We buy for a group of regional police and rescue services, by open tender, under a framework contract.
Crews of two need a battery-powered surveillance hexacopter (a six-rotor camera drone) that rides in a patrol car and watches incidents from the air.

1. Volume is 100 aircraft a year. Spares are pooled, so whatever comes off in the field must fit any aircraft of the contract.
2. It carries a stabilised camera of up to 5 kg.
3. It hovers for 40 minutes without the camera on one battery. Our chargers serve six-cell lithium packs of 22.2 V.
4. Ready to fly, without the camera, it weighs no more than 5.8 kg.
5. It measures no more than 1.6 m across the propeller tips. Packed by hand for the car, no piece is longer, wider or higher than 550 mm.
6. A crew changes the battery, or replaces a damaged rotor with its motor, by hand and without tools. Nothing may go back in a wrong place or at a wrong angle, even in the dark.
7. Our cameras clamp on two parallel round rods, 8 mm in diameter and 100 mm apart, with at least 70 mm of free length. They hang up to 200 mm below the rods and are up to 120 mm wide. Rotor vibration must be kept from them.
8. The camera's leads end in an XT30 (2+2) plug, for battery voltage at up to 10 A and a control bus, and a four-pole JST GH plug for 12 V and video.
9. Top speed is 15 m/s. Control and picture reach 5 km.
10. It lands with the camera at up to 1 m/s, on grass and gravel that is not always level.
11. It may be caught by showers in flight.

**Design reasoning**

**Forty minutes on one pack**

Lift comes first. A 20 Ah pack of 22.2 V holds 444 Wh and weighs about 2.4 kg. My sum for the aircraft is 2.43 for the pack with its sole, 1.0 for motors, 1.1 for arms, 1.0 for body and frame, 0.4 for legs and cradle, 0.4 for electronics and 0.45 for controllers and propellers: 6.78 kg. With the camera that is 11.78 kg, or 116 N.

The rotors stand on a 500 mm radius, so neighbours are 500 mm apart. I take 394 mm propellers, which leave 106 mm between tips. Each gives 39 N at 8,100 rpm and 0.8 N m, so six give 234 N, twice the loaded weight. Loaded hover takes 19.3 N a rotor and, in proportion, 0.40 N m, against the motor's rated 0.45. The span limit would allow 457 mm propellers, and they would save power. But torque at equal thrust grows with diameter, so loaded hover would need 0.40 x 457/394 = 0.46 N m, over the rating, and full thrust would exceed the 0.8 N m peak. With this motor the smaller propeller stays, driven directly.

Empty hover needs 66.5^1.5 / √(2 x 1.225 x 0.73) = 405 W in ideal air power. At about 52% overall that is some 780 W. Using 92% of the pack gives 31 minutes, not 40. A bigger pack would worsen a mass that is already over.

**Skin and skeleton**

A carbon laminate shell could be skin and structure at once, and would come nearer to 5.8 kg. We have no laminating shop, so in this model I separate the two jobs, at the cost of extra mass.

Could a moulded plastic arm carry the thrust? A polycarbonate tube of 36 x 0.8 mm has a stiffness EI of about 32 N m²; an aluminium tube of 25 x 0.6 mm has 236. Over the 219 mm from the coupling's hub to the motor, 39 N bends the first by 4.3 mm and the second by 0.6 mm. So each arm gets a 6061 spar, stressed to 8.5 N m / 274 mm³ = 31 MPa where it leaves the hub, and the moulding is only a fairing.

Inboard, a 40 x 0.6 mm spar is riveted between two ribs folded from 2 mm 5052. At the ribs' feet the moment is 39 N x 0.419 m = 16 N m. The ribs reach in and down to a tray and, 50 mm under it, the floor, and hand it to them as a push and a pull of about 330 N. Both plates tie all six arms together.

The hull is rotationally moulded PA6, the lid vacuum-formed ASA and the arm blow-moulded polycarbonate. At 100 to 600 a year these need only simple tools, but the insides of hull and arm come out free. So the stub bores and the cuffs are cut to size afterwards. Metal plates are laser-cut, laminate ones routed, couplings turned, and the pack's sole and the small carriers and bushes with awkward shapes sintered in PA12.

**An arm that comes off in the dark**

A one-piece frame would be 1,094 mm across the pods. Folding arms would shorten it, but a hinge does not let a crew exchange a damaged rotor; I would need a coupling as well. So the whole arm unplugs at radius 237 mm.

A plain plug-in joint with a catch keeps its play: 0.08 mm on a 16 mm long pilot becomes 1.3 mm at the motor. A threaded collar, M52 x 1, removes that by drawing a flange flat against the socket. To keep it shut at full thrust, against 39 N x 0.263 m = 10.3 N m, the collar must pull with about 2 x 10.3 / 0.0246 = 840 N. At a friction of 0.15 that takes some 7 N m by hand on a 57 mm knurl, which is to be tested; if crews can't reach it, the collar needs wings. An O-ring drags on the collar against loosening; there is no positive lock. The collar needs a hand-worked catch that shuts only when it is home.

Two 3 mm pins set the angle. They stand 90° apart on clockwise arms and 135° on anticlockwise ones. The right arm has its pins 5.5 mm deep before the electrical contacts touch. A wrong one stops with the contacts still 5.5 mm apart.

Six speed controllers in the closed hull would heat it. I put each under its own motor, on an aluminium plate in the rotor's wash. Then only battery power and one signal cross the coupling. Each pole has two 35 A contacts for a 38 A peak.

**Pack above, camera below**

A pack under the belly would take at least its own 72 mm from the camera's room, so it goes on top, under a hinged lid. It measures 176 x 88 mm, 197 mm across the sharp diagonal, and passes a 200 mm hatch. Straps and a keyed plug hold and connect it. By its shape alone it could be laid in end for end. So each pack has a 2 mm sole bonded under it, with an off-centre peg 20 mm long, and the tray's rim has one hole for the peg. Turned round, the peg stands on the rim and holds its corner 16 mm high, where the lid leaves about 10, so the lid can't shut. A peg on the tray could press into a pouch. The spars with their ribs go in through the same hatch.

Below, two 10 mm rails are clamped to the belly. Two hangers sit on them in rubber grommets and carry the 8 mm rods. With 25 N at mid-span between hangers 86 mm apart, a rod sees 0.54 N m / 30 mm³ = 18 MPa.

**Legs that straddle it**

Two T-shaped legs splay 27° to a 380 mm track. I take 3 g at touch-down, 173 N a leg. Level, the strut sees 19.5 N m at its bracket, or 117 MPa in a 16 x 1 mm tube. On the tips of the skids, a 12 x 0.8 mm skid sees 173 N x 0.138 m / 74 mm³ = 323 MPa. That rules out 6061, which yields at 240, so the skids are 7075-T6. The same landing bends a strut at its bracket with 31.4 N m / 166 mm³ = 189 MPa, so the struts are 7075-T6 too, for margin. An M3 rod between the brackets takes the legs' spread.

The brackets bear on two 0.6 mm aluminium plates with the 1.5 mm hull floor between them. Bonded so that the glue carries shear, the pair is about 38 times as stiff in bending as two loose plates (1.36 against 0.036 mm⁴ a millimetre of width). The bond is therefore structural polyurethane wherever plates and floor meet.

**Wiring, build and service**

The pack's leads run side by side and the arms' leads are twisted in pairs, to keep their fields from the compass at the nose. All six motors at peak draw 228 A, with the payload and the regulators about 240 A, under the pack's 250 A fuse. Four antennas hang under the belly plate.

The floor sandwich is bonded before anything bears on it. Spars, ribs and sockets follow, then cradle and legs, electronics, tray, arms, battery and lid. Every lead under the tray is plugged in before the tray closes it off, so later work on the board starts with twelve tray screws.

**Against the list**

- 100 a year: met, with the simple tools above. Interchangeable: not shown yet. Machined couplings are to let an arm fit any socket of its hand, but the spacing errors of pins and slots must together stay within 0.08 mm of play; their tolerances are to be worked out.
- 5 kg camera: thrust and motor torque suffice; floor and ribs are to be tested. In ribs 1 mm thick I estimate 100 to 120 MPa in the necks at full thrust, against a least yield of 160; if the hull took no share of the load it would be about 175. The first frame, and later the first with a carbon shell, is to be proof-loaded at 1.5 times 39 N on each motor seat, which would make that 263. So the ribs are 2 mm thick, for 0.1 kg more. Their wider bends narrow the necks by 4%, which leaves 1.5 x 175 / (2 x 0.96²) = 142 MPa. Their rivet heads and lower edges come within 1 mm of the hull's moulded inside, a fit to be checked. Loaded hover lasts about a quarter of an hour.
- 40 minutes: missed, about 31. Stronger motors with 457 mm propellers must bring 31 x 457/394 = 36, and 5.8 kg the rest. The 22.2 V six-cell pack: met.
- 5.8 kg: missed, about 6.78. The carbon shell must be bought in after all, with the lid still of plastic, as carbon would screen the satellite receiver. Arms, body and frame weigh 2.1 kg; whether it can save 0.98 kg of that, and what the stronger motors add, is to be worked out.
- 1.6 m: met, 1,394 mm. 550 mm: met; the body is 474 x 436 x 466 mm, and an arm with its propeller turned in line is 477 mm long. With 457 mm propellers the span becomes 1,457 mm and the arm 509 mm.
- Battery changed by hand: met. Rotor: no tool is needed if a hand can tighten the collar enough. No wrong fit: met, by the arms' pins, the battery's keyed plug and the peg under the pack.
- Rods: met, 8 mm, 100 mm apart, 82 mm free. Room: met, 232 mm under the rods and 128 mm between the brackets at the rods' height. Vibration: to be tested.
- Camera supply: both sockets are on the front bar, but 10 A is not met for long behind a 10 A fuse. At 75% load it takes 10 / 0.75 = 13.3 A, so a 15 A fuse, with leads and board tracks to suit.
- 15 m/s: to be tested. With a drag area of 0.15 m² it needs 21 N, a tilt of about 10° loaded. 5 km: to be tested.
- Landing at 1 m/s: level, it is about the limit and to be tested. On the skid tips it is missed; I expect the floor plates to yield at about 0.75 m/s. They must be thicker; how much is to be worked out. So is the strength of the slit PA12 tees, which pass on 173 N x 0.16 m = 28 N m there. The bond's strength is to be proved on coupons.
- Showers: missed. The gasket is squeezed by a third at hinge and latch, but the lid bows and may not squeeze it at all at the sides. It needs two more latches, set between the arms, as the stubs leave no room right at the sides; the squeeze all round is then to be checked.

**Open points**

The model below has none of these changes yet.
- Before any flight: collar catch and grip.
- Before release: floor plates, tees, coupling tolerances, payload fuse, lid latches, shell, motors, propellers.

design.py (build123d, millimetres) builds the pieces and their assembly, and ends with product, the parts list, where each made piece names the folder of its shop programs. Its other words: bodies: what moves as one, the first standing still; joins: how the copies of a body hold; joints: a tree, each at 0 in the pose drawn; after: joints that move first; holds_by: the pair that keeps a setting, or hand, or load; stops: copies that meet at the end of a range; followers: pushed along until they touch; cables: drawn only; order: each copy with the way it comes from, and how far; show: about six seconds of the product at work; slack: loose by nature, but captive; carries: the load of its use; yearly: how many are made in a year; spec: the ratings, loads, sizes and flows of such a product; drives: what moves each axis; tools: tool points with their payload; balances: it walks, flies, swims or balances. Part 1 of 3:

FILE: design.py
import functools
import math

from build123d import *


# ---------------------------------------------------------------- layout (the nose is at -y)
MOTOR_R = 500
ARM_Z = 393                                    # plane of the six arm couplings
ARMS = range(0, 360, 60)
BAYS = range(30, 360, 60)                      # between the arms
BLADE_ANGLES = (86, 115, 19, 120, 155, 25)
CORNERS = (45, 135, 225, 315)
NOSE, TAIL = 270, 90
M2_CLEAR, M3_CLEAR = 2.4, 3.4
BOND, FILL = 0.1, 0.2                          # glue gap a side: at machined faces; at moulded, printed and laser-cut ones
PLATE_T, SHEET_T = 1.5, 0.6
RIVET_D, RIVET_GRIP, ROOT_GRIP, RIVET_HOLE = 3, 1.9, 2.9, 3.1   # the ribs take the longer grip
END_CHAMFER, BORE_CHAMFER = 0.3, 0.2           # outside and inside, on the tube ends that a hand meets

# ---------------------------------------------------------------- body and lid (z from ARM_Z)
HULL = ((0, 73), (50, 67), (85, 54), (105, 41), (122, 20), (128, -4), (123, -35), (111, -66), (96, -93))
HULL_ENDS = ((1, 0), (-0.55, -0.83))
WALL, LID_WALL, ARM_WALL = 1.5, 1.4, 0.8
FLOOR_CORNER = 6
STUB_FROM, STUB_STRAIGHT, STUB_TO, STUB_ROOT_D, STUB_END_D, STUB_BLEND = 100, 207, 227, 50, 54, 28
STUB_BORE, CUFF_BORE = 51.6, 52.6              # cut to size, as the mouldings' insides are free
LID_R, LID_GAP, LID_FOOT_Z, LID_CORNER, RIM_DRAFT = 105, 1, 38.4, 3.5, 3
GASKET_T, GASKET_SQUEEZE = 4, 1.3              # 25 to 40% while the lid sits within 0.3
HATCH_R, LEDGE_Z, LEDGE_CORNER = 100, LID_FOOT_Z + GASKET_SQUEEZE - GASKET_T, 1.8   # recessed rim
WAIST_Z, LAMP_D, LAMP_BORE, LAMP_HOLE = -6, 4.8, 4.5, 7   # tail lamp in a grommet at the hull's widest
GPS_D, GPS_H, GPS_PAD = 50, 14, (24, 24, 3)
GPS_TOP = HULL[0][1] - LID_WALL - GPS_PAD[2]
HINGE_AT, LATCH_AT, KEEPER_AT, PAD_FLAT = 33.5, 31, 45, 0.8   # heights of the flats moulded for them, and their depth
HINGE_W, HINGE_REACH, HINGE_PIN_Z, HINGE_BEND, LID_OPEN = 20, 9.5, 2.5, 13.5, 110
LEAF_T, FITTING_PITCH, NUT_PLATE, HINGE_PLATE = 1, 11, (17, 6, 2), (26, 8, 2)
LATCH_W, LATCH_PIN, LATCH_OPEN, LATCH_SET = 7, (1, 4.5), 100, 0.8   # toggle latch: the lever's pin (y, z), and the play of its slots
LEVER_L, BAIL_PIN, HOOK = 13, (-6, 0.2), (1, 4)   # the bail's pin from the lever's, and its seat in the keeper
BAIL_L, BAIL_W, BAIL_WIRE, BAIL_OPEN = 27, 8.8, 1.4, 170
TIE_MOUNT, STAY_AT, LEAD_AT = 12.5, (64, 190), (54, 70)   # height and bearing of the mounts for the lid's stay cord and its lead

# ---------------------------------------------------------------- arm coupling (z outward from its joint face), inside
FACE_R = 237
STUB_END = STUB_TO - FACE_R
COLLAR_D, COLLAR_FROM, COLLAR_TO, COLLAR_EDGE, LIP_D = 57, -8.8, 4.5, 0.6, 47.2
THREAD_D, THREAD_P, THREAD_PLAY, RELIEF_W = 52, 1, 0.08, 2   # M52 x 1, 6H/6g: each thread is cut this far off its basic size
RELIEF_D, LOCK_ID, LOCK_BORE = 50.2, 50, 52.7  # an O-ring 50 x 1.5 in the relief drags on the collar, so that it can't shake loose
SOCKET_D, SOCKET_L, SOCKET_WEB, SOCKET_SLEEVE = STUB_BORE - 2 * FILL, 39, (-26, -22), 0.8
WAIST_D, SOCKET_WAIST = 49, (-21, -12)         # a groove that holds the glue
PILOT_D, PILOT_PLAY, BORE_D = 47, 0.08, 43
NOSE_L, FLANGE_D, FLANGE_T, SLEEVE_D = 16, 50.4, 2, 46.8
CONE, CONE_INSIDE, HUB_D, SPIGOT_L = (6, 24), (7.3, 23.5), 27, 44
ORING_ID, ORING_CORD, GROOVE_D, GROOVE_Z, GROOVE_W = 44, 1.5, 44.6, -13, 2.1   # O-ring 44 x 1.5
KEY_D, KEY_L, KEY_R, KEY_Z, KEY_PLAY, KEY_GRIP = 3, 6, 24.8, -8.5, 0.08, 0.02   # the keys are 4 deep when the collar meets its thread
KEY_SLOT, KEY_LEAD = 10.5, 0.6
KEYS_CW, KEYS_CCW = (0, 90), (0, 135)          # the second key stops an arm at a socket of the other hand
KEY_HOLES = sorted({*KEYS_CW, *KEYS_CCW})
SOCKET_SCREWS, SOCKET_SCREW_Z = (55, 135, 225, 305), -24   # uneven, so that the receptacle's carrier fits one way only
CUFF_SCREW_Z, CUFF_PILOT, DOWEL_HOLE = 17, 1.7, 2.1
PLUG_W, PLUG_H, PLUG_L, PLUG_CORNER, PIN_L = 23, 8, 12, 1.5, 5   # MPX six-pole plug
PLUG_FACE, RECEPTACLE_FACE, PLUG_FLOAT, PLUG_LEAD = -9.5, -10, 0.6, 1
PLUG_PINS = [(x, y) for x in (-1.8, 1.8) for y in (-7, 0, 7)]

# ---------------------------------------------------------------- spars in the stubs and arms
STUB_SPAR_D, STUB_SPAR_WALL, STUB_SPAR_L, STUB_SPAR_END = 40, 0.6, 110, -20.5   # its end, from the joint face
STUB_SPAR_FROM = FACE_R + STUB_SPAR_END - STUB_SPAR_L
STUB_RIVETS = (113, 133, 153)                  # from the aircraft's axis
ARM_SPAR_D, ARM_SPAR_WALL, ARM_SPAR_L = 25, 0.6, 200
ARM_SPAR_FROM = FACE_R + CONE[1] - MOTOR_R     # from the motor's axis
ARM_SPAR_TO = ARM_SPAR_FROM + ARM_SPAR_L
HUB_RIVET_Z = (CONE[1] + SPIGOT_L) / 2

# ---------------------------------------------------------------- arm and pod (origin on the motor axis, z from ARM_Z)
TUBE_D, TUBE_RISE, POD_BLEND = 36, 4, 9
CUFF_FROM, CUFF_L, TAPER_L = FACE_R + 5 - MOTOR_R, 16, 34
POD = ((32, 31), (40, 25), (45.5, 14), (47, 2), (44, -11), (38, -18.5), (29, -21.5))
POD_ENDS = ((0.9, -0.45), (-1, 0))
MOUTH_D, POD_FLOOR = 63, POD[-1][1]
POD_WINDOW, POD_PLATE_D, POD_PLATE_T = (53, 41, 4), 60, 1   # diameter, width and corner of the opening under the pod, and its cover
VENT, VENT_X = (34, 7), 16.5                   # cooling air in and rain out
POST_X, POST_D, POST_L = 25.5, 8, 21
SEAT_Z, SEAT_T, SEAT_HOLE = POD_FLOOR + ARM_WALL + POST_L, 4, 14
SEAT_PLUG, SEAT_BORE, SEAT_BORE_TO, SEAT_STEPS = 14, 21.8, -34.5, (-31.5, -37)   # the tongue's upper and lower step
SEAT_TAPER, SEAT_TIP = 13, (30, 3.5)
SEAT_RIVET_X = ARM_SPAR_TO - SEAT_PLUG / 2
ESC, ESC_PITCH, ESC_PAD, PAD_GAP = (24, 46, 9), 39, (22, 32, 1), 0.8
ESC_Z = POD_FLOOR + PAD_GAP

# ---------------------------------------------------------------- motor and propeller (z from the motor's base)
MOTOR_Z = ARM_Z + SEAT_Z + SEAT_T
MOTOR_D, MOTOR_H, HUB_Z = 60, 28, 30
MOTOR_HOLES, BASE_D, BASE_T, BASE_TUBE_D = 25, 44, 5, 16   # 25 x 25 M3 motor pattern: opposite holes are 25 apart
STATOR_D, STATOR_Z, STATOR_H, SLOTS, POLES, AIR_GAP = 52, 9, 10, 12, 14, 0.3
RING_Z = (7, 23)
SHAFT_D, SHAFT_L, BEARING, BEARING_ZS = 4, 51, (11, 4), (2, 18)   # 694ZZ
ADAPTER_D, ADAPTER_H, ADAPTER_WEB, PROP_HOLES = 21, 13.5, 5, 12   # 4 mm bore and 2 x M3 at 12 propeller hub
PROP_HUB_D, PROP_HUB_T, CAP_D, CAP_T = 22, 4, 20, 1.5
PROP_Z = HUB_Z + ADAPTER_H
# radius, chord, twist, thickness, y and z of the leading edge
BLADE = ((8, 13, 0, 3.2, 6.5, 1.6), (20, 18, 8, 3.2, 8, 2.6), (34, 32, 19, 3.2, 10, 3.6), (50, 45, 20, 3.2, 12, 4), (70, 44, 16, 3, 13, 4),
         (95, 39, 13, 2.6, 13, 4), (122, 33, 10, 2.2, 12, 4), (150, 26, 8, 1.8, 10, 4), (176, 18, 7, 1.4, 7, 3.8), (197, 6, 6, 0.8, 1, 3.4))

# ---------------------------------------------------------------- belly plate
BELLY_D, BELLY_Z = 214, ARM_Z + HULL[-1][1] - SHEET_T
BELLY_CHAMFER = 0.2                            # on both edges of the rim
FLOOR_Z, FLOOR_D, FLOOR_BORE, FLOOR_WINDOW = BELLY_Z + SHEET_T + WALL, 184, 70, (60, 22)
FLOOR_TOP = FLOOR_Z + SHEET_T
TRAY_Z, TRAY_D, TRAY_RIM, TRAY_SPOKE, TRAY_BAR = 352, 184, 16, 9, 10
RIB_T, RIB_BEND, RIB_TABS, RIB_FLANGE, RIB_HOLE, PRESS_HOLE = 2, 2, (74, 88), 12.5, (81, 14.5), 4.2   # the tabs' holes lie near the bends and are drilled after folding
RIB_Y, RIB_FOOT, RIB_TOP = STUB_SPAR_D / 2 + RIB_T, FLOOR_TOP - ARM_Z, TRAY_Z - ARM_Z
RIB_EDGE = ((93, -86), (106, -67), (115, -46), (121, -29), (129, -19), (138, -11), (159, -6), (159, 6), (135, 8), (103, 8))   # clear of the hull
RIB_NOTCH, RIB_RELIEF, RIB_NECK_R, RIB_WINDOW = 7, 1, 6, (88, -66, 14)   # the upper tab's bend relief is shallow, and sweeps up into the neck
BRACKET_R, BRACKET_W, BRACKET_FOOT_Z = 101, 26, -78
BATTERY, BATTERY_PAD = (176, 88, 72), (30, 8, 4)   # the pads keep the pouch off the tray's screws
SOLE, SOLE_PEG, PEG_AT, PEG_HOLE = (170, 84, 2), (7, 20), (76, -36), 8   # the peg finds its hole in the tray's rim one way round only
BATTERY_Z = TRAY_Z + PLATE_T + BATTERY_PAD[2] + SOLE[2]
STRAP_X, STRAP_W, STRAP_T = 50, 20, 1.5
MAIN_Y, MAIN_PITCH, MAIN_BODY, MAIN_EARS, MAIN_L = 64, 13, (26, 13), 36, 14   # QS8 battery plug
MAIN_PIN, MAIN_SHROUD, MAIN_CORNER, MAIN_GRIP = (8, 11), 1.2, 2.5, 20
SENSOR = (16, 6.6, 8)                          # outside, bore and height of the current sensor
STACK_HOLES = [(x, y) for x in (36, -36) for y in (28, -28)]
MAIN_HOLES = [(s * MAIN_EARS / 2, MAIN_Y) for s in (1, -1)]
BOARD_HOLES = STACK_HOLES + MAIN_HOLES
LOW_POST, HIGH_POST, MAIN_POST, STUD_L, STANDOFF_TAP = 8, 15, 30, 6, 7
BOARD_R, BOARD_T, BOARD_TONGUE, BOARD_TAB, BOARD_Z = 54, 1.6, (64, 76), (22, 63), FLOOR_TOP + LOW_POST
FEED_R, FEED_PITCH, FEED_H, SIGNAL_AT = 57, 7.2, 24, (48.5, 7)   # for each arm an XT60 and a JST PH socket
MAIN_HOLE, MAIN_EAR_T = 5, 4                   # for 8 AWG
MAIN_Z = BOARD_Z + BOARD_T + MAIN_POST + MAIN_EAR_T
HEADERS = {"pwm": (31, 0), "power": (-31, 8), "reserve": (-31, -8), "video": (16, -37), "camera": (7, -47), "payload": (-4, -47), "lamp": (-13, 38),
           "sensor": (13, 40)}
DECK_Z = BOARD_Z + BOARD_T + HIGH_POST
PILOT, DAMPER, PORT_DEEP = (44, 84, 12), (12, 12, 4), 3
DAMPERS = [(x, y) for x in (14, -14) for y in (34, -34)]
PILOT_Z = DECK_Z + PLATE_T + DAMPER[2]
RADIOS, RADIO_PAD, RADIO_Z = {30: (24, 36, 10), 150: (26, 38, 11)}, (22, 30, 1), -61   # receiver and telemetry, on the wall brackets
VIDEO, VIDEO_BAY, VIDEO_R, VIDEO_PAD_T = (32, 30, 16), 330, 73, 1   # its heat goes through floor and belly plate into the rotors' wash
COMPASS, INLINE, BRACKET_FACE_Z = (20, 20, 4), (12, 16, 5), 5   # the compass is at the nose, far from the battery's leads
ANTENNA_BAYS, ANTENNA_R = (30, 90, 150, 210), 80   # control twice, telemetry, video: under the belly plate, their ground plane
ANTENNA_D, ANTENNA_L, ANTENNA_STUD, ANTENNA_HOLE = 8, 32, (6, 7.5), 6.5
LEAD_HOLE, LEAD_HOLE_D, GROMMET_D, GROMMET_BORE = (0, -72), 15, 11, 8

# ---------------------------------------------------------------- legs (z up the strut)
TRACK, SKID_Z, SPLAY = 380, 12, 27
STRUT_D, STRUT_WALL, STRUT_FROM = 16, 1, 8
SKID_D, SKID_WALL, SKID_L = 12, 0.8, 320
MOUTH_S, STRUT_GRIP = 248, 28                  # the bracket's mouth along the strut, and its depth
STRUT_L = MOUTH_S + STRUT_GRIP - STRUT_FROM
LEG_W, LEG_BLOCK, LEG_FLANGE, LEG_FLANGE_T, LEG_WEB = 20, (-10.5, 17, 31), (35, 95), 5, 3
LEG_HOLES = [(x, y) for x in (46, 78) for y in (6, -6)]
CROSS_PIN_D, TEE_PIN_Z, TEE_BOSS, LEG_PIN_Z = 4, 26, (9, 24), 21   # spring pins keep the skids in line
TIE_Z, TIE_SEAT, TIE_L = 269, 57, 125          # an M3 rod, class 8.8, keeps the legs' spread out of the floor
TIE_SPOT_D, TIE_WALL = 6, 7.5                  # a spot face starts the drill square on the bracket's slope, and leaves this wall under the nut
PINCH_X, PINCH_ZS, PINCH_SINK, PINCH_PLAY, SLIT = 12.5, (6, 16), 3.5, 0.1, 1.5
SAW_D, SAW_X, SAW_Z = 40, 25, 10               # round end of the slit
TEE_L, TEE_D, TEE_H, TEE_SOCKET_D, TEE_LUG, TEE_LUG_T = 44, 17, 36, 21, (14.5, 13), 8
TEE_PLAY, TEE_SLIT, WASHER = 0.3, 2.2, (7, 3.2, 0.5)
SLEEVE_L, SLEEVE_OD, SLEEVE_RIBS, SLEEVE_GROOVE, SLEEVE_GRIP = 97, 24, 7, (4, 1.8), 0.3
END_RING_D, END_RING_T = 20, 1.5

# ---------------------------------------------------------------- payload cradle (y up from the rails)
RAIL_X, RAIL_Z, RAIL_D, RAIL_WALL, RAIL_L = 30, 280, 10, 0.8, 200   # 10 mm gimbal rails, 60 apart
ROD_X, ROD_Z, ROD_D, ROD_WALL, ROD_L = 50, 236, 8, 0.8, 170
CLAMP_T, CLAMP_SIDES, CLAMP_HOLES, CLAMP_TAP = 7, (-8, 14), (-3.5, 9.5), 7
HANGER_Y, HANGER_T, HANGER_BAR, EYE_D, ROD_EYE_D = 43, 4, 7, 20, 14
BUSH_BORE, BUSH_D, GROMMET_LIP = 9.5, 14, 1.5
CLAMP_Y = HANGER_Y + (HANGER_T + CLAMP_T) / 2 + GROMMET_LIP   # the clamps stop the hangers' bushes on the rails
BAR_Y, PAYLOAD, CAMERA = 74, (15.5, 5.6, 13), (8, 4.2, 7)   # XT30 (2+2) and JST GH plugs
FLOOR_HOLES = [*BOARD_HOLES, *[(s * x, y) for s in (1, -1) for x, y in LEG_HOLES],
               *[(s * (RAIL_X + x), y) for s in (1, -1) for y in (CLAMP_Y, -CLAMP_Y) for x in CLAMP_HOLES]]

UP = (Align.CENTER, Align.CENTER, Align.MIN)
DOWN = (Align.CENTER, Align.CENTER, Align.MAX)
FLIP, SIDEWAYS, UPRIGHT = Rot(180, 0, 0), Rot(0, 90, 0), Rot(90, 0, 0)


# ================================================================ helpers
def polar(r, angle):
    return r * math.cos(math.radians(angle)), r * math.sin(math.radians(angle))


def turned(*profile):
    """The (r, z) outline revolved about z."""
    with BuildPart() as part:
        with BuildSketch(Plane.XZ):
            Polygon(*profile, align=None)
        revolve(axis=Axis.Z)
    return part.part


def tube(d, wall, length):
    with BuildPart() as part:
        with BuildSketch():
            Circle(d / 2)
            Circle(d / 2 - wall, mode=Mode.SUBTRACT)
        extrude(amount=length)
    return part.part


def chamfered_tube(d, wall, length):
    with BuildPart() as part:
        add(tube(d, wall, length))
        for group, size in ((-1, END_CHAMFER), (0, BORE_CHAMFER)):
            chamfer(part.edges().filter_by(GeomType.CIRCLE).group_by(SortBy.RADIUS)[group], size)
    return part.part


def block(size, corner):
    with BuildPart() as part:
        with BuildSketch():
            RectangleRounded(size[0], size[1], corner)
        extrude(amount=size[2])
    return part.part


def curve(points, ends, inset=0.0):
    """A smooth (r, z) line through the points, moved inward by inset."""
    tangents = [Vector(*t).normalized() for t in ends]
    line = Edge.make_spline([Vector(*p) for p in points], tangents, scale=False)
    ways = [tangents[0], *(line.tangent_at(Vector(*p)) for p in points[1:-1]), tangents[1]]
    return Edge.make_spline([Vector(r + inset * w.Y, z - inset * w.X) for (r, z), w in zip(points, ways)], tangents, scale=False)


def hull_at(z, inset=0.0):
    """The hull's point and tangent at this height."""
    line, low, high = curve(HULL, HULL_ENDS, inset), 0.0, 1.0
    for _ in range(24):
        middle = (low + high) / 2
        low, high = (middle, high) if (line @ middle).Y > z else (low, middle)
    return line @ low, line % low


def pad_plane(z, angle):
    """A flat on the hull: x along the seam, y up the slope."""
    point, way = hull_at(z)
    normal = Vector(-way.Y, 0, way.X)
    plane = Plane(Vector(point.X, 0, point.Y) - normal * PAD_FLAT, x_dir=(0, 1, 0), z_dir=normal)
    return Rot(0, 0, angle) * plane.location


BODY_PAD, LATCH, KEEPER = pad_plane(HINGE_AT, TAIL), pad_plane(LATCH_AT, NOSE), pad_plane(KEEPER_AT, NOSE)
HINGE = BODY_PAD * Pos(0, HINGE_REACH, HINGE_PIN_Z)
LID_PAD = HINGE * Rot(-HINGE_BEND, 0, 0) * Pos(0, HINGE_REACH, -HINGE_PIN_Z)
HOOK_AT = (LATCH.inverse() * KEEPER * Pos(0, *HOOK)).position
BAIL_DIP = math.degrees(math.asin((LATCH_PIN[1] + BAIL_PIN[1] - HOOK_AT.Z) / BAIL_L))      # its pull passes under the lever's pin, 6 degrees over centre
LATCH_BASE = LATCH * Pos(0, HOOK_AT.Y - polar(BAIL_L, BAIL_DIP)[0] - BAIL_PIN[0] - LATCH_PIN[0])      # set in its slots
LEVER = LATCH_BASE * Pos(0, *LATCH_PIN)
BAIL = LEVER * Pos(0, *BAIL_PIN) * Rot(-BAIL_DIP, 0, 0)
BODY_FITTINGS, LID_FITTINGS = (BODY_PAD, LATCH * Rot(0, 0, 90)), (LID_PAD, KEEPER)
LAMP_R = hull_at(WAIST_Z, WALL)[0].X
LAMP = Rot(0, 0, TAIL) * Pos(LAMP_R, 0, WAIST_Z) * SIDEWAYS
LEG = Pos(TRACK / 2, 0, SKID_Z) * Rot(0, -SPLAY, 0)
LEG_MOUTH = LEG * Pos(0, 0, MOUTH_S)
TIE_SPOT = LEG_MOUTH.inverse() * Pos(TIE_SEAT - TIE_WALL, 0, TIE_Z) * SIDEWAYS      # in the bracket; z points along the tie to its nut
RIB_HOLES = [tuple(Vector(RIB_HOLE[0], s * RIB_HOLE[1]).rotate(Axis.Z, a))[:2] for a in ARMS for s in (1, -1)]
ANTENNA_HOLES = [polar(ANTENNA_R, a) for a in ANTENNA_BAYS]
BELLY_HOLES = [*[(p, M3_CLEAR) for p in FLOOR_HOLES + RIB_HOLES], *[(p, ANTENNA_HOLE) for p in ANTENNA_HOLES]]      # through belly plate, hull and floor plate


def in_bracket(x, z):
    """A point of the aircraft's x-z plane as the leg bracket has it."""
    point = (LEG_MOUTH.inverse() * Pos(x, 0, z)).position
    return point.X, point.Z


def hull_section(inset=0.0):
    """Half the hull's section, from crown to floor."""
    line, floor = curve(HULL, HULL_ENDS, inset), HULL[-1][1] + inset
    with BuildSketch() as section:
        with BuildLine():
            add(line)
            Polyline(line @ 1, (0, (line @ 1).Y), line @ 0)
        make_face()
        Polygon((-1, floor), (200, floor), (200, 100), (-1, 100), align=None, mode=Mode.INTERSECT)
        fillet(section.vertices().sort_by(Axis.X)[-1], FLOOR_CORNER - inset)
    return section.sketch


def pod_section(inset=0.0):
    line = curve(POD, POD_ENDS, inset)
    with BuildSketch() as section:
        with BuildLine():
            add(line)
            Polyline(line @ 1, (0, (line @ 1).Y), (0, (line @ 0).Y), line @ 0)
        make_face()
    return section.sketch


def about_z(section, start, arc=360):
    """An (r, z) sketch revolved about z from the angle start."""
    with BuildPart() as part:
        revolve(Rot(0, 0, start) * (Plane.XZ * section), Axis.Z, arc)
    return part.part


# ================================================================ body and lid
def fitting_holes(pads):
    return [pad * Pos(s * FITTING_PITCH / 2, 0) for pad in pads for s in (-1, 1)]


def body_solid(inset=0.0):
    """The bowl with its six stubs blended in: the skin, or with an inset the room inside."""
    end, r, step = STUB_TO + inset, STUB_END_D / 2 - inset, LID_R + LID_GAP / 2 + inset
    stub = Rot(0, 90, 0) * turned((0, STUB_FROM), (STUB_ROOT_D / 2 - inset, STUB_FROM), (r, STUB_STRAIGHT), (r, end), (0, end))
    with BuildSketch() as recess:
        Polygon((0, LEDGE_Z - inset), (step, LEDGE_Z - inset), (step + 50 * math.tan(math.radians(RIM_DRAFT)), LEDGE_Z + 50), (0, LEDGE_Z + 50), align=None)
        fillet(recess.vertices().group_by(Axis.Y)[0].sort_by(Axis.X)[-1], LEDGE_CORNER + inset)
    with BuildPart() as body:
        add(about_z(hull_section(inset), BAYS[2]))
        with PolarLocations(0, len(ARMS)):
            add(stub)
        roots = [e for e in body.edges().filter_by(GeomType.BSPLINE) if e.bounding_box().size.Z < STUB_END_D + 5]
        fillet(roots, STUB_BLEND + inset)
        add(about_z(recess.sketch, BAYS[2]), mode=Mode.SUBTRACT)
        with Locations(*[pad * Pos(0, 0, -inset) for pad in (BODY_PAD, LATCH)]):
            Box(36, 24, 1.2 * PAD_FLAT, align=UP, mode=Mode.SUBTRACT)
    return body.part


def make_body():
    with BuildPart() as body:
        add(body_solid())
        add(body_solid(WALL), mode=Mode.SUBTRACT)
        with Locations((0, 0, LEDGE_Z)):
            Cylinder(HATCH_R, 3 * WALL, mode=Mode.SUBTRACT)
        with PolarLocations(STUB_STRAIGHT, len(ARMS)):
            Cylinder(STUB_BORE / 2, STUB_TO - STUB_STRAIGHT, rotation=(0, 90, 0), align=UP, mode=Mode.SUBTRACT)
        with Locations(*fitting_holes(BODY_FITTINGS), *[Rot(0, 0, a) * Pos(FACE_R, 0, 0) * SIDEWAYS * h for a in ARMS for h in socket_holes()]):
            Cylinder(M2_CLEAR / 2, 4 * WALL, mode=Mode.SUBTRACT)
        with Locations(LAMP):
            Cylinder(LAMP_HOLE / 2, 4 * WALL, mode=Mode.SUBTRACT)
        with BuildSketch(Plane.XY.offset(HULL[-1][1])):
            for place, d in (*BELLY_HOLES, (LEAD_HOLE, LEAD_HOLE_D)):
                with Locations(place):
                    Circle(d / 2)
        extrude(amount=WALL + 1, mode=Mode.SUBTRACT)
    return body.part


def lid_solid(inset=0.0, skirt=0.0):
    """The crown with its turned-down edge, which a skirt lengthens: the skin, or with an inset the room inside."""
    edge, draft = LID_R - LID_GAP / 2 - inset, math.tan(math.radians(RIM_DRAFT))
    with BuildSketch() as section:
        add(hull_section(inset))
        Polygon((-1, LID_FOOT_Z - skirt), (edge + skirt * draft, LID_FOOT_Z - skirt), (edge - 50 * draft, LID_FOOT_Z + 50), (-1, LID_FOOT_Z + 50),
                align=None, mode=Mode.INTERSECT)
        fillet(section.vertices().sort_by(Axis.Y)[2], LID_CORNER - inset)
    with BuildPart() as lid:
        add(about_z(section.sketch, BAYS[2]))
        with Locations(*[pad * Pos(0, 0, -inset) for pad in LID_FITTINGS]):
            Box(44, 36, 1.2 * PAD_FLAT, align=UP, mode=Mode.SUBTRACT)
    return lid.part


def make_lid():
    with BuildPart() as lid:
        add(lid_solid())
        add(lid_solid(LID_WALL, 1), mode=Mode.SUBTRACT)
        with Locations(*fitting_holes(LID_FITTINGS)):
            Cylinder(M2_CLEAR / 2, 4 * LID_WALL, mode=Mode.SUBTRACT)
    return lid.part


def backing(length, width, thick):
    """A tapped plate, bonded behind the shell."""
    with BuildPart() as plate:
        with BuildSketch():
            SlotOverall(length, width)
            with GridLocations(FITTING_PITCH, 0, 2, 1):     # M2
                Circle(1, mode=Mode.SUBTRACT)
        extrude(amount=thick)
    return plate.part


def make_nut_plate():
    return backing(*NUT_PLATE)


def make_hinge_plate():
    return backing(*HINGE_PLATE)


def make_tie_mount():
    with BuildPart() as mount:
        add(block((TIE_MOUNT, TIE_MOUNT, 1.2), 2))
        Box(6, 6, 3.2, align=UP)
        with Locations((0, 0, 1.2)):
            Box(6, 3, 1.1, align=UP, mode=Mode.SUBTRACT)
    return mount.part


def make_gasket():
    return tube(2 * LID_R, LID_R - HATCH_R - 0.5, GASKET_T)


def hinge_leaf(side):
    """The leaf on the body (-1) with its pin, or on the lid (1) with the lug that stops it; the origin is between its screws."""
    pin, middle = -side * HINGE_REACH, 9.6
    with BuildPart() as leaf:
        with BuildSketch():
            with Locations((0, pin / 2 + side * 3.25)):
                RectangleRounded(HINGE_W, HINGE_REACH + 0.5, 1.5)
            with GridLocations(FITTING_PITCH, 0, 2, 1):
                Circle(M2_CLEAR / 2, mode=Mode.SUBTRACT)
        extrude(amount=LEAF_T)
        with Locations(*[(x, pin + 2 * side, LEAF_T) for x in ((0,) if side > 0 else (-7, 7))]):     # cranked necks of the knuckles
            Box(middle if side > 0 else 4, 4, LEAF_T)
        with Locations(Location((0, pin, HINGE_PIN_Z), (0, 90, 0))):
            if side > 0:
                Cylinder(HINGE_PIN_Z - 0.2, middle)
                with Locations(Rot(0, 0, HINGE_BEND - LID_OPEN) * Pos(HINGE_PIN_Z - LEAF_T - 1, -3)):
                    Box(2, 4, 6)
                Cylinder(1.23, middle, mode=Mode.SUBTRACT)
            else:
                with Locations((0, 0, -7.5), (0, 0, 7.5)):
                    Cylinder(HINGE_PIN_Z - 0.2, 5)
                Cylinder(1.2, HINGE_W)
    return leaf.part


def make_hinge_body_leaf():
    return hinge_leaf(-1)


def make_hinge_lid_leaf():
    return hinge_leaf(1)


def make_latch_base():
    y, z = LATCH_PIN
    with BuildPart() as base:
        with BuildSketch():
            RectangleRounded(LATCH_W, 20, 1)
            with GridLocations(0, FITTING_PITCH, 1, 2):     # slots that set the gasket's squeeze
                SlotCenterToCenter(2 * LATCH_SET, M2_CLEAR, rotation=90, mode=Mode.SUBTRACT)
        extrude(amount=LEAF_T)
        with Locations((0, y, 0)):
            Box(LATCH_W - 2.2, 3.2, z, align=UP)
        with Locations(Pos(0, y, z) * SIDEWAYS):
            Cylinder(1.6, LATCH_W - 2.2)
            Cylinder(0.9, LATCH_W)
    return base.part


def make_latch_lever():
    """Two cheeks and a finger pad; the origin is its pin. The lid's pull on the bail holds it down on the base."""
    floor, pad = LEAF_T - LATCH_PIN[1], 3.5 - LEVER_L
    with BuildPart() as lever:
        with BuildSketch(Plane.YZ):
            Polygon((0, 2), (-LEVER_L, 2), (-LEVER_L, 0.6), (pad, floor), (pad + 1.5, floor), (-5, -2), (0, -2), align=None)
            Circle(2)
            with Locations(Rot(0, 0, LATCH_OPEN)):      # heel: the open stop
                Polygon((-1, -1.5), (1, floor), (3, floor), (2, 0), align=None)
            Circle(0.93, mode=Mode.SUBTRACT)
            with Locations(BAIL_PIN):
                Circle(BAIL_WIRE / 2 + 0.03, mode=Mode.SUBTRACT)
        extrude(amount=LATCH_W / 2, both=True)
        with BuildSketch(Plane.YZ):
            Polygon((6, 6), (pad, 6), (pad, 1), (-LEVER_L - 1, 1), (-LEVER_L - 1, -6), (6, -6), align=None)
        extrude(amount=LATCH_W / 2 - 1, both=True, mode=Mode.SUBTRACT)
    return lever.part


def make_latch_bail():
    """A wire loop whose ends turn in the lever's cheeks."""
    half, end = BAIL_W / 2, LATCH_W / 2 - 1
    with BuildPart() as bail:
        with BuildLine() as wire:
            FilletPolyline((end, 0), (half, 0), (half, BAIL_L), (-half, BAIL_L), (-half, 0), (-end, 0), radius=0.8)
        with BuildSketch(Plane.YZ.offset(end)):
            Circle(BAIL_WIRE / 2)
        sweep(path=wire.line)
    return bail.part


def make_keeper():
    """Its tongue leads the bail into the hook."""
    y, z = HOOK
    with BuildPart() as keeper:
        with BuildSketch():
            SlotOverall(17, 6.6)
            with GridLocations(FITTING_PITCH, 0, 2, 1):
                Circle(M2_CLEAR / 2, mode=Mode.SUBTRACT)
        extrude(amount=LEAF_T)
        with BuildSketch(Plane.YZ) as hook:
            Polygon((-3, 0), (y + 8.5, 0), (y + 8.5, z - 1.5), (y, z - 1), (y, z + 0.7), (y + 1.2, z + 1), (y + 1.2, z + 1.9), (y - 2, z + 1.9), align=None)
            fillet(hook.vertices().sort_by_distance((y - 2, z + 1.9, 0))[0], 1.5)
            with Locations((y + 0.3, z)):
                Circle(BAIL_WIRE / 2 + 0.3, mode=Mode.SUBTRACT)
        extrude(amount=2, both=True)
    return keeper.part


# ================================================================ arm coupling
def cross_holes(z, angles=CORNERS, d=STUB_END_D):
    """Places round a tube of this diameter, each pointing outward."""
    return [Pos(0, 0, z) * Rot(0, 0, a) * SIDEWAYS * Pos(0, 0, d / 2) for a in angles]


def socket_holes():
    return cross_holes(SOCKET_SCREW_Z, SOCKET_SCREWS)


def rivet_holes(z, d):
    return cross_holes(z, (90, 270), d)


def socket(keys):
    """Bonded and pinned on the stub's spar; the stub itself only lies on it."""
    sleeve, waist, thread, pilot, flange, root = SOCKET_D / 2, WAIST_D / 2, THREAD_D / 2, PILOT_D / 2, STUB_END_D / 2, RELIEF_D / 2
    bore, shoulder, (back, front), (far, near) = STUB_SPAR_D / 2 + BOND, STUB_END + 1, SOCKET_WEB, SOCKET_WAIST
    half = (KEY_D + KEY_PLAY) / 2
    with BuildPart() as part:
        add(turned((bore + 0.3, -SOCKET_L), (bore + SOCKET_SLEEVE, -SOCKET_L), (bore + SOCKET_SLEEVE, back), (sleeve - 0.5, back), (sleeve, back + 0.5),
                   (sleeve, far), (waist, far), (waist, near), (sleeve, near), (sleeve, STUB_END), (flange, STUB_END), (flange, shoulder),
                   (root, shoulder), (root, shoulder + RELIEF_W), (thread, shoulder + RELIEF_W), (thread, -0.7), (thread - 0.7, 0), (pilot + 0.5, 0), (pilot, -0.9),
                   (pilot, front), (bore, front), (bore, 0.3 - SOCKET_L)))
        with Locations(*socket_holes()):                # M2
            Cylinder(1, STUB_END_D / 4, align=DOWN, mode=Mode.SUBTRACT)
        with BuildSketch(*[Plane.YZ.rotated((0, 0, a)) for a in keys]):
            Polygon((-half, -KEY_SLOT), (half, -KEY_SLOT), (half, -KEY_LEAD), (half + KEY_LEAD, 0), (-half - KEY_LEAD, 0), (-half, -KEY_LEAD), align=None)
        extrude(amount=flange, mode=Mode.SUBTRACT)
    return part.part


def make_socket():
    return socket(KEYS_CW)


def make_socket_ccw():
    return socket(KEYS_CCW)


def make_spigot():
    """Has holes for the keys of both hands, and necks down to a hub for the arm's spar."""
    nose, groove, flange, sleeve, bore = (PILOT_D - PILOT_PLAY) / 2, GROOVE_D / 2, FLANGE_D / 2, SLEEVE_D / 2, BORE_D / 2
    near, far, hub, spar = GROOVE_Z - GROOVE_W / 2, GROOVE_Z + GROOVE_W / 2, HUB_D / 2, ARM_SPAR_D / 2 + BOND / 2
    with BuildPart() as spigot:
        add(turned((bore + 0.3, -NOSE_L), (nose - 0.5, -NOSE_L), (nose, 0.9 - NOSE_L), (nose, near), (groove, near), (groove, far), (nose, far), (nose, 0),
                   (flange, 0), (flange, FLANGE_T), (sleeve, FLANGE_T), (sleeve, CONE[0]), (hub, CONE[1]), (hub, SPIGOT_L), (spar + 0.3, SPIGOT_L),
                   (spar, SPIGOT_L - 0.3), (spar, CONE_INSIDE[1]), (bore, CONE_INSIDE[0]), (bore, 0.3 - NOSE_L)))
        with Locations(*rivet_holes(HUB_RIVET_Z, HUB_D)):
            Cylinder(RIVET_HOLE / 2, 6, mode=Mode.SUBTRACT)
        with Locations(*cross_holes(KEY_Z, KEY_HOLES, PILOT_D)):
            Cylinder((KEY_D - KEY_GRIP) / 2, 8, mode=Mode.SUBTRACT)
    return spigot.part


def make_collar():
    """A knurled union nut, captive between the spigot's flange and the arm."""
    outer, thread, lip, lock, edge = COLLAR_D / 2, THREAD_D / 2, LIP_D / 2, LOCK_BORE / 2, COLLAR_EDGE
    return turned((lock + 0.3, COLLAR_FROM), (outer - edge, COLLAR_FROM), (outer, COLLAR_FROM + edge), (outer, COLLAR_TO - edge), (outer - edge, COLLAR_TO),
                  (lip, COLLAR_TO), (lip, FLANGE_T), (thread + 0.1, FLANGE_T), (thread + 0.1, FLANGE_T - RELIEF_W), (thread, FLANGE_T - RELIEF_W),
                  (thread, COLLAR_FROM + RELIEF_W), (lock, COLLAR_FROM + RELIEF_W), (lock, COLLAR_FROM + 0.3))


def keyed(width, height, corner, grow=0.0):
    """A plug's section: two cut corners keep its poles the right way round."""
    x, y, cut = width / 2 + grow, height / 2 + grow, corner + 0.6 * grow
    with BuildSketch() as section:
        Polygon((-x, cut - y), (cut - x, -y), (x, -y), (x, y), (cut - x, y), (-x, y - cut), align=None)
    return section.sketch


def plug_section(z, grow=0.0):
    return Pos(0, 0, z) * keyed(PLUG_H, PLUG_W, PLUG_CORNER, grow)


def make_plug_carrier():
    """A bulkhead that keeps the pod's rain in the arm. Notches on the keys clock it, and its shroud finds the receptacle before the pins touch."""
    bore, mouth, back, rim = BORE_D / 2 - FILL, -NOSE_L - 1.2, PLUG_FACE + PLUG_L, KEY_Z + 2
    with BuildPart() as carrier:
        add(turned((0, mouth), (bore + 1.6, mouth), (bore + 1.6, -NOSE_L), (bore, -NOSE_L), (bore, rim), (bore - 0.9, rim), (bore - 0.9, -NOSE_L), (0, -NOSE_L)))
        with Locations(*cross_holes(KEY_Z + 1, KEY_HOLES, BORE_D)):
            Box(KEY_D + 2.4, KEY_D + FILL, 6, mode=Mode.SUBTRACT)
        extrude(plug_section(mouth, FILL + 1), back + 1 - mouth)
        extrude(plug_section(mouth, FILL), back - mouth, mode=Mode.SUBTRACT)
        extrude(plug_section(back, -1), 1, mode=Mode.SUBTRACT)
        loft([plug_section(mouth, FILL + PLUG_LEAD), plug_section(mouth + PLUG_LEAD, FILL)], ruled=True, mode=Mode.SUBTRACT)
    return carrier.part


def make_receptacle_carrier():
    """Lies on the spar's end, and floats on the tips of the socket's four screws."""
    skirt, rim, back = STUB_SPAR_D / 2 - STUB_SPAR_WALL - PLUG_FLOAT, STUB_SPAR_D / 2 + 1.5, RECEPTACLE_FACE - PLUG_L
    seat, end = STUB_SPAR_END, SOCKET_SCREW_Z - 3
    with BuildPart() as carrier:
        add(turned((0, seat), (skirt - 1, seat), (skirt - 1, end), (skirt, end), (skirt, seat), (rim, seat), (rim, seat + 1), (0, seat + 1)))
        with Locations(*socket_holes()):
            Cylinder(1 + PLUG_FLOAT, 11, align=DOWN, mode=Mode.SUBTRACT)
        extrude(plug_section(back - 1, FILL + 1), 5)
        extrude(plug_section(back, FILL), 5, mode=Mode.SUBTRACT)
        extrude(plug_section(back - 1, -1), 1, mode=Mode.SUBTRACT)
    return carrier.part


def make_arm_plug():
    with BuildPart() as plug:
        extrude(plug_section(PLUG_FACE), PLUG_L)
        with Locations(*[(x, y, PLUG_FACE) for x, y in PLUG_PINS]):
            Cylinder(1, PIN_L, align=DOWN)
        chamfer(plug.edges().group_by(Axis.Z)[0], 0.5)
    return plug.part


def make_arm_receptacle():
    with BuildPart() as receptacle:
        extrude(plug_section(RECEPTACLE_FACE), -PLUG_L)
        chamfer(receptacle.edges().group_by(Axis.Z)[-1], 0.4)
        with Locations(*[(x, y, RECEPTACLE_FACE) for x, y in PLUG_PINS]):
            Cylinder(1, PIN_L + 1, align=DOWN, mode=Mode.SUBTRACT)
    return receptacle.part


def stub_spar_holes():
    """Place and diameter of the holes for the ribs' rivets and the socket's screws."""
    return [*[(h, RIVET_HOLE) for x in STUB_RIVETS for h in rivet_holes(x - STUB_SPAR_FROM, STUB_SPAR_D)],
            *[(h, DOWEL_HOLE) for h in cross_holes(FACE_R + SOCKET_SCREW_Z - STUB_SPAR_FROM, SOCKET_SCREWS, STUB_SPAR_D)]]


def arm_spar_holes():
    return [(h, RIVET_HOLE) for z in (HUB_RIVET_Z - CONE[1], SEAT_RIVET_X - ARM_SPAR_FROM) for h in rivet_holes(z, ARM_SPAR_D)]


def strut_holes():
    ends = ((TEE_PIN_Z, (0, 180)), (MOUTH_S + LEG_PIN_Z, (90, 270)))
    return [(h, CROSS_PIN_D) for z, angles in ends for h in cross_holes(z - STRUT_FROM, angles, STRUT_D)]


def drilled_tube(d, wall, length, holes):
    with BuildPart() as part:
        add(tube(d, wall, length))
        for place, size in holes:
            with Locations(place):
                Cylinder(size / 2, 4, mode=Mode.SUBTRACT)
    return part.part


def make_stub_spar():
    return drilled_tube(STUB_SPAR_D, STUB_SPAR_WALL, STUB_SPAR_L, stub_spar_holes())


def make_arm_spar():
    return drilled_tube(ARM_SPAR_D, ARM_SPAR_WALL, ARM_SPAR_L, arm_spar_holes())


# ================================================================ arm
def taper(steps=8):
    """Place, radius and rise of the sections that ease the cuff down to the tube."""
    eased = [(k / steps, (1 - math.cos(math.pi * k / steps)) / 2) for k in range(steps + 1)]
    return [(CUFF_FROM + CUFF_L + t * TAPER_L, (STUB_END_D + e * (TUBE_D - STUB_END_D)) / 2, e * TUBE_RISE) for t, e in eased]


def arm_solid(inset=0.0):
    """Cuff, tube and pod as one smooth solid: the skin, or with an inset the room inside."""
    rows = taper()
    with BuildPart() as solid:
        add(about_z(pod_section(inset), 0))
        with BuildSketch(Plane.YZ.offset(rows[-1][0])):
            with Locations((0, TUBE_RISE)):
                Circle(TUBE_D / 2 - inset)
        extrude(amount=-rows[-1][0] - 20)
        fillet([e for e in solid.edges().filter_by(GeomType.BSPLINE) if e.center().X < -30], POD_BLEND + inset)
        for x, r, rise in rows:
            with BuildSketch(Plane.YZ.offset(x)):
                with Locations((0, rise)):
                    Circle(r - inset)
        loft()
        with BuildSketch(Plane.YZ.offset(rows[0][0])):
            Circle(STUB_END_D / 2 - inset)
        extrude(amount=-CUFF_L - inset)
    return solid.part


def pod_window():
    d, width, corner = POD_WINDOW
    with BuildSketch() as window:
        Circle(d / 2)
        Rectangle(width, d, mode=Mode.INTERSECT)
        fillet(window.vertices(), corner + 0.5)
    return window.sketch


def make_arm():
    with BuildPart() as arm:
        add(arm_solid())
        add(arm_solid(ARM_WALL), mode=Mode.SUBTRACT)
        with Locations(Pos(CUFF_FROM, 0, 0) * SIDEWAYS):
            Cylinder(CUFF_BORE / 2, CUFF_L, align=UP, mode=Mode.SUBTRACT)
        with Locations((0, 0, POD[0][1])):
            Cylinder(MOUTH_D / 2, 6, mode=Mode.SUBTRACT)
        with BuildSketch(Plane.XY.offset(POD_FLOOR)):
            add(pod_window())
            with GridLocations(2 * POST_X, 0, 2, 1):
                Circle(M3_CLEAR / 2)
        extrude(amount=2, both=True, mode=Mode.SUBTRACT)
        with Locations(*[Pos(FACE_R - MOTOR_R, 0, 0) * SIDEWAYS * h for h in cross_holes(CUFF_SCREW_Z)]):
            Cylinder(M2_CLEAR / 2, 6, mode=Mode.SUBTRACT)
    return arm.part


def make_cuff_bush():
    """Bonded on the spigot's cone and in the cuff, with a boss for each cuff screw; the origin is the coupling's."""
    outer, inner, near = CUFF_BORE / 2 - FILL, SLEEVE_D / 2 + FILL, CUFF_FROM + MOTOR_R - FACE_R
    far, crotch, lip = near + CUFF_L, near + 2.5, near + CUFF_L / 2
    at_crotch, at_lip = (inner - (z - CONE[0]) * (SLEEVE_D - HUB_D) / 2 / (CONE[1] - CONE[0]) for z in (crotch, lip))
    with BuildPart() as bush:
        add(turned((inner + 0.3, near), (outer, near), (outer, far - 0.5), (outer - 0.3, far), (outer - 1, far), (outer - 1, crotch), (at_crotch + 1.2, crotch),
                   (at_lip + 1.2, lip), (at_lip, lip), (inner, CONE[0]), (inner, near + 0.3)))
        with Locations(*cross_holes(CUFF_SCREW_Z, d=2 * outer - 1)):
            Cylinder(2.6, 5, align=DOWN)
            Cylinder(CUFF_PILOT / 2, 12, mode=Mode.SUBTRACT)
    return bush.part


def make_pod_plate():
    """Covers the pod from below, and is the controller's heat sink in the rotor's wash."""
    with BuildPart() as plate:
        with BuildSketch():
            Circle(POD_PLATE_D / 2)
            with GridLocations(2 * VENT_X, 0, 2, 1):
                SlotOverall(*VENT, rotation=90, mode=Mode.SUBTRACT)
            with GridLocations(2 * POST_X, 0, 2, 1):
                Circle(M3_CLEAR / 2, mode=Mode.SUBTRACT)
            with GridLocations(0, ESC_PITCH, 1, 2):
                Circle(M2_CLEAR / 2, mode=Mode.SUBTRACT)
        extrude(amount=POD_PLATE_T)
    return plate.part


def make_speed_controller():
    """Potted; its two feet set the squeeze of the thermal pad."""
    with BuildPart() as controller:
        add(block(ESC, 2))
        with Locations((0, 0, -PAD_GAP)), GridLocations(0, ESC_PITCH, 1, 2):
            Cylinder(2.5, PAD_GAP, align=UP)
            Cylinder(1, 6, align=UP, mode=Mode.SUBTRACT)    # M2
    return controller.part


def make_motor_seat():
    """A plug in the spar with a flat tongue for the motor. It passes through the arm, and the leads come out under the tongue."""
    r, plug, bore, start = ARM_SPAR_D / 2, ARM_SPAR_D / 2 - ARM_SPAR_WALL - BOND, SEAT_BORE / 2, ARM_SPAR_TO - SEAT_PLUG
    end, half = SEAT_TIP
    with BuildPart() as seat:
        add(SIDEWAYS * turned((bore, start), (plug - 0.4, start), (plug, start + 0.4), (plug, ARM_SPAR_TO), (r, ARM_SPAR_TO), (r, end), (0, end),
                              (0, SEAT_BORE_TO), (bore, SEAT_BORE_TO)))
        for x, z, side in zip(SEAT_STEPS, (SEAT_Z + SEAT_T, SEAT_Z), (Align.MIN, Align.MAX)):
            with Locations((x, 0, z)):
                Box(end - x, 2 * r + 1, 2 * r, align=(Align.MIN, Align.CENTER, side), mode=Mode.SUBTRACT)
        with BuildSketch():
            Polygon((SEAT_TAPER, r), (end, half), (end, r), align=None)
            mirror(about=Plane.XZ)
            Circle(SEAT_HOLE / 2)
            with PolarLocations(MOTOR_HOLES / 2, 4, CORNERS[0]):
                Circle(M3_CLEAR / 2)
            with GridLocations(2 * POST_X, 0, 2, 1):        # M3
                Circle(1.5)
        extrude(amount=r, both=True, mode=Mode.SUBTRACT)
        with Locations((SEAT_RIVET_X, 0, 0)):
            Cylinder(RIVET_HOLE / 2, 2 * r, rotation=(90, 0, 0), mode=Mode.SUBTRACT)
    return seat.part


# ================================================================ bought motor, drawn open
def make_motor_base():
    outer, width = BEARING
    low, high = BEARING_ZS
    with BuildPart() as base:
        add(turned((outer / 2, 0), (BASE_D / 2, 0), (BASE_D / 2, BASE_T), (BASE_TUBE_D / 2, BASE_T), (BASE_TUBE_D / 2, high + width), (outer / 2, high + width),
                   (outer / 2, high), (outer / 2 - 1, high), (outer / 2 - 1, low + width), (outer / 2, low + width)))
        with PolarLocations(MOTOR_HOLES / 2, 4, CORNERS[0]):    # M3
            Cylinder(1.5, BASE_T, align=UP, mode=Mode.SUBTRACT)
    return base.part

def make_motor_stator():
    with BuildPart() as stator:
        with BuildSketch(Plane.XY.offset(STATOR_Z)):
            Circle(STATOR_D / 2)
            Circle(STATOR_D / 2 - 1.5, mode=Mode.SUBTRACT)
            with PolarLocations(STATOR_D / 2, SLOTS, 180 / SLOTS):
                Rectangle(5, 2.4, mode=Mode.SUBTRACT)
            with PolarLocations(18.5, SLOTS):
                Rectangle(13, 3.6)
            Circle(13)
            Circle(BASE_TUBE_D / 2, mode=Mode.SUBTRACT)
        extrude(amount=STATOR_H)
    return stator.part


def make_motor_winding():
    with BuildPart() as coil:
        with BuildSketch(Plane.YZ.offset(14.5)):
            RectangleRounded(7, STATOR_H + 5, 2.5)
            Rectangle(3.6, STATOR_H, mode=Mode.SUBTRACT)
        extrude(amount=9)
    with BuildPart() as winding:
        with Locations((0, 0, STATOR_Z + STATOR_H / 2)), PolarLocations(0, SLOTS):
            add(coil.part)
        with Locations((0, 0, STATOR_Z - 2)):           # the links from coil to coil
            add(tube(31, 2, 1.5))
    return winding.part


def make_motor_magnets():
    """The steel flux ring with its fourteen magnets."""
    with BuildPart() as ring:
        with BuildSketch(Plane.XY.offset(STATOR_Z)):
            with PolarLocations(MOTOR_D / 2 - 3, POLES):
                Rectangle(4, 9)
            Circle(STATOR_D / 2 + AIR_GAP, mode=Mode.SUBTRACT)
        extrude(amount=STATOR_H)
        with Locations((0, 0, RING_Z[0])):
            add(tube(MOTOR_D, 1.5, RING_Z[1] - RING_Z[0]))
    return ring.part


def make_motor_bell():
    r, hub, low = MOTOR_D / 2, ADAPTER_D / 2, RING_Z[1]
    with BuildPart() as bell:
        add(turned((SHAFT_D / 2, low - 1), (3, low - 1), (3, low), (hub, low), (hub + 2, MOTOR_H - 1.5), (r - 2, MOTOR_H - 2), (r - 2, low), (r, low),
                   (r, MOTOR_H - 1), (r - 1, MOTOR_H), (hub + 2, HUB_Z - 1), (hub, HUB_Z), (SHAFT_D / 2, HUB_Z)))
        with BuildSketch(Plane.XY.offset(low)) as vents:
            Circle(r - 5)
            Circle(hub + 4.5, mode=Mode.SUBTRACT)
            with PolarLocations(r / 2, 6):
                Rectangle(r, 6, mode=Mode.SUBTRACT)
            fillet(vents.vertices(), 2)
        extrude(amount=10, mode=Mode.SUBTRACT)
        with Locations((0, 0, HUB_Z)), PolarLocations(PROP_HOLES / 2, 2, 90):       # M3
            Cylinder(1.5, HUB_Z - low, align=DOWN, mode=Mode.SUBTRACT)
    return bell.part


def make_motor_shaft():
    r, slip, low = SHAFT_D / 2, SHAFT_D / 2 - 0.02, BEARING_ZS[0]
    return turned((0, low - 1.2), (3, low - 1.2), (3, low), (slip, low), (slip, RING_Z[1] - 1), (r, RING_Z[1] - 1), (r, HUB_Z), (slip, HUB_Z),
                  (slip, SHAFT_L - 0.5), (slip - 0.5, SHAFT_L), (0, SHAFT_L))


def make_motor_bearing():
    r, (outer, width) = SHAFT_D / 2, BEARING
    side = ((r, 0), (r + 1, 0), (r + 1, 0.3), (outer / 2 - 1, 0.3), (outer / 2 - 1, 0), (outer / 2, 0))
    return turned(*side, *[(x, width - z) for x, z in side[::-1]])


# ================================================================ propeller
def make_prop_adapter():
    r = ADAPTER_D / 2
    with BuildPart() as adapter:
        add(turned((SHAFT_D / 2, 0), (r, 0), (r, ADAPTER_H - 0.5), (r - 0.5, ADAPTER_H), (SHAFT_D / 2, ADAPTER_H)))
        with Locations((0, 0, ADAPTER_H)):
            with PolarLocations(PROP_HOLES / 2, 2, 90):
                CounterBoreHole(M3_CLEAR / 2, 3, ADAPTER_H - ADAPTER_WEB)
            with PolarLocations(PROP_HOLES / 2, 2):         # M3
                Hole(1.5)
    return adapter.part


def make_prop_cap():
    with BuildPart() as cap:
        with BuildSketch():
            Circle(CAP_D / 2)
            Circle(SHAFT_D / 2 + 0.2, mode=Mode.SUBTRACT)
            with PolarLocations(PROP_HOLES / 2, 2):
                Circle(M3_CLEAR / 2, mode=Mode.SUBTRACT)
        extrude(amount=CAP_T)
    return cap.part


def aerofoil(radius, chord, twist, thick, y, z):
    with BuildSketch(Location((radius, y, z)) * Plane.YZ.location * Rot(0, 0, twist)) as section:
        with BuildLine():
            tail = Vector(-chord, 0)
            Spline(tail + (0, 0.3), (-0.65 * chord, 0.55 * thick), (-0.3 * chord, 0.7 * thick), (-0.07 * chord, 0.4 * thick), (0, 0),
                   (-0.07 * chord, -0.25 * thick), (-0.3 * chord, -0.3 * thick), (-0.65 * chord, -0.15 * thick), tail)
            Line(tail, tail + (0, 0.3))
        make_face()
    return section.sketch


@functools.cache
def make_propeller_ccw():
    with BuildPart() as blade:
        loft([aerofoil(*row) for row in BLADE])
    with BuildPart() as propeller:
        Cylinder(PROP_HUB_D / 2, PROP_HUB_T, align=UP)
        with PolarLocations(0, 2):
            add(blade.part)
        with Locations((0, 0, PROP_HUB_T)):
            Cylinder(PROP_HUB_D / 2 + 0.5, 3, align=UP, mode=Mode.SUBTRACT)
            Hole(SHAFT_D / 2)
            with PolarLocations(PROP_HOLES / 2, 2):
                Hole(1.6)
    return propeller.part


def make_propeller_cw():
    with BuildPart() as propeller:
        add(make_propeller_ccw())
        mirror(about=Plane.XZ, mode=Mode.REPLACE)
    return propeller.part


# ================================================================ inner frame
def make_floor_plate():
    """With the hull's floor and the belly plate, the bonded sandwich that ties the ribs' feet and bears the legs."""
    with BuildPart() as plate:
        with BuildSketch():
            Circle(FLOOR_D / 2)
            Circle(FLOOR_BORE / 2, mode=Mode.SUBTRACT)
            with Locations(*[polar(FLOOR_WINDOW[0], a) for a in ANTENNA_BAYS]):
                Circle(FLOOR_WINDOW[1] / 2, mode=Mode.SUBTRACT)
            for place, d in (*BELLY_HOLES, (LEAD_HOLE, LEAD_HOLE_D + 3)):
                with Locations(place):
                    Circle(d / 2, mode=Mode.SUBTRACT)
        extrude(amount=SHEET_T)
    return plate.part


def rib_cheek():
    """The rib between its two bends: x from the aircraft's axis, y up from the plane of the couplings."""
    (inner, outer), bend = RIB_TABS, RIB_BEND + RIB_T
    foot, top, neck = RIB_FOOT + bend, RIB_TOP - bend, outer + RIB_NOTCH
    relief, floor = outer + RIB_RELIEF, top - RIB_RELIEF
    with BuildSketch() as cheek:
        Polygon((inner, foot), (outer, foot), *RIB_EDGE, (neck, floor), (relief, floor), (relief, top), (inner, top), align=None)
        fillet([v for v in cheek.vertices() if v.X > relief + 1 and abs(v.Y - floor) > 0.1], 3)
        fillet(cheek.vertices().sort_by_distance((neck, floor, 0))[0], RIB_NECK_R)
        with Locations((relief, top)):
            Circle(RIB_RELIEF, mode=Mode.SUBTRACT)
        with Locations(RIB_WINDOW[:2]):
            Circle(RIB_WINDOW[2] / 2, mode=Mode.SUBTRACT)
        with Locations(*[(x, 0) for x in STUB_RIVETS]):
            Circle(RIVET_HOLE / 2, mode=Mode.SUBTRACT)
    return cheek.sketch


@functools.cache
def make_rib():
    """Riveted to one side of a stub's spar, it takes the arm's moment to the tray and the floor."""
    inner, outer = RIB_TABS
    with BuildPart() as rib:
        extrude(rib_cheek(), RIB_T)
        with BuildSketch(Plane.YZ.offset(inner)):
            with Locations(((RIB_FOOT + RIB_TOP) / 2, RIB_FLANGE)):
                RectangleRounded(RIB_TOP - RIB_FOOT, 2 * RIB_FLANGE, RIB_BEND + RIB_T)
                RectangleRounded(RIB_TOP - RIB_FOOT - 2 * RIB_T, 2 * (RIB_FLANGE - RIB_T), RIB_BEND, mode=Mode.SUBTRACT)
                Rectangle(RIB_TOP - RIB_FOOT, 2 * RIB_FLANGE, align=(Align.CENTER, Align.MIN), mode=Mode.SUBTRACT)
                Rectangle(RIB_TOP - RIB_FOOT - 2 * (RIB_BEND + RIB_T), 2 * RIB_FLANGE, mode=Mode.SUBTRACT)
        extrude(amount=outer - inner)
        with Locations((RIB_HOLE[0], (RIB_FOOT + RIB_TOP) / 2, RIB_Y - RIB_HOLE[1])):
            Cylinder(PRESS_HOLE / 2, RIB_TOP - RIB_FOOT, rotation=(90, 0, 0), mode=Mode.SUBTRACT)
    return rib.part


def make_counter_rib():
    with BuildPart() as rib:
        add(make_rib())
        mirror(about=Plane.XY, mode=Mode.REPLACE)
    return rib.part


def make_wall_bracket():
    """Stands on the hull's side and props the ledge; y is up from the plane of the couplings."""
    half, top = BRACKET_W / 2, LEDGE_Z - WALL - BOND
    with BuildPart() as bracket:
        with BuildSketch() as outline:
            Polygon((-half, BRACKET_FOOT_Z), (half, BRACKET_FOOT_Z), (half, top), (-half, top), align=None)
            fillet(outline.vertices(), 1.5)
            with Locations((0, (BRACKET_FOOT_Z + top) / 2)), GridLocations(0, 27, 1, 4):
                RectangleRounded(BRACKET_W - 10, 21, 3, mode=Mode.SUBTRACT)
        extrude(amount=PLATE_T)
    return bracket.part


def make_tray():
    """Rim and spokes brace the six arms against each other; the battery is strapped to the two bars."""
    with BuildPart() as tray:
        with BuildSketch() as outline:
            Circle(TRAY_D / 2)
            Circle(TRAY_D / 2 - TRAY_RIM, mode=Mode.SUBTRACT)
            with PolarLocations(0, len(ARMS) // 2, 0, 180):
                Rectangle(TRAY_D - TRAY_RIM, TRAY_SPOKE)
            with GridLocations(0, BATTERY[1] - TRAY_BAR, 1, 2):
                Rectangle(TRAY_D - 2 * TRAY_RIM, TRAY_BAR)
            fillet([v for v in outline.vertices() if math.hypot(v.X, v.Y) < TRAY_D / 2 - 1], 2.5)
            with Locations(PEG_AT):
                Circle(PEG_HOLE / 2, mode=Mode.SUBTRACT)
            with Locations(*RIB_HOLES):
                Circle(M3_CLEAR / 2, mode=Mode.SUBTRACT)
        extrude(amount=PLATE_T)
    return tray.part


def belly_blank():
    with BuildSketch() as blank:
        Circle(BELLY_D / 2)
        for place, d in (*BELLY_HOLES, (LEAD_HOLE, GROMMET_D)):
            with Locations(place):
                Circle(d / 2, mode=Mode.SUBTRACT)
    return blank.sketch


def make_belly_plate():
    with BuildPart() as plate:
        extrude(belly_blank(), SHEET_T)
        chamfer(plate.edges().filter_by(GeomType.CIRCLE).group_by(SortBy.RADIUS)[-1], BELLY_CHAMFER)
    return plate.part


def make_autopilot_deck():
    x, y = STACK_HOLES[0]
    with BuildPart() as deck:
        with BuildSketch() as outline:
            Rectangle(PILOT[0] + 2, PILOT[1] + 2)
            with Locations((0, y), (0, -y)):
                SlotCenterToCenter(2 * x, 10)
            fillet([v for v in outline.vertices() if abs(v.X) < x - 1], 3)
            RectangleRounded(30, 44, 5, mode=Mode.SUBTRACT)
            with Locations(*STACK_HOLES):
                Circle(M3_CLEAR / 2, mode=Mode.SUBTRACT)
        extrude(amount=PLATE_T)
    return deck.part
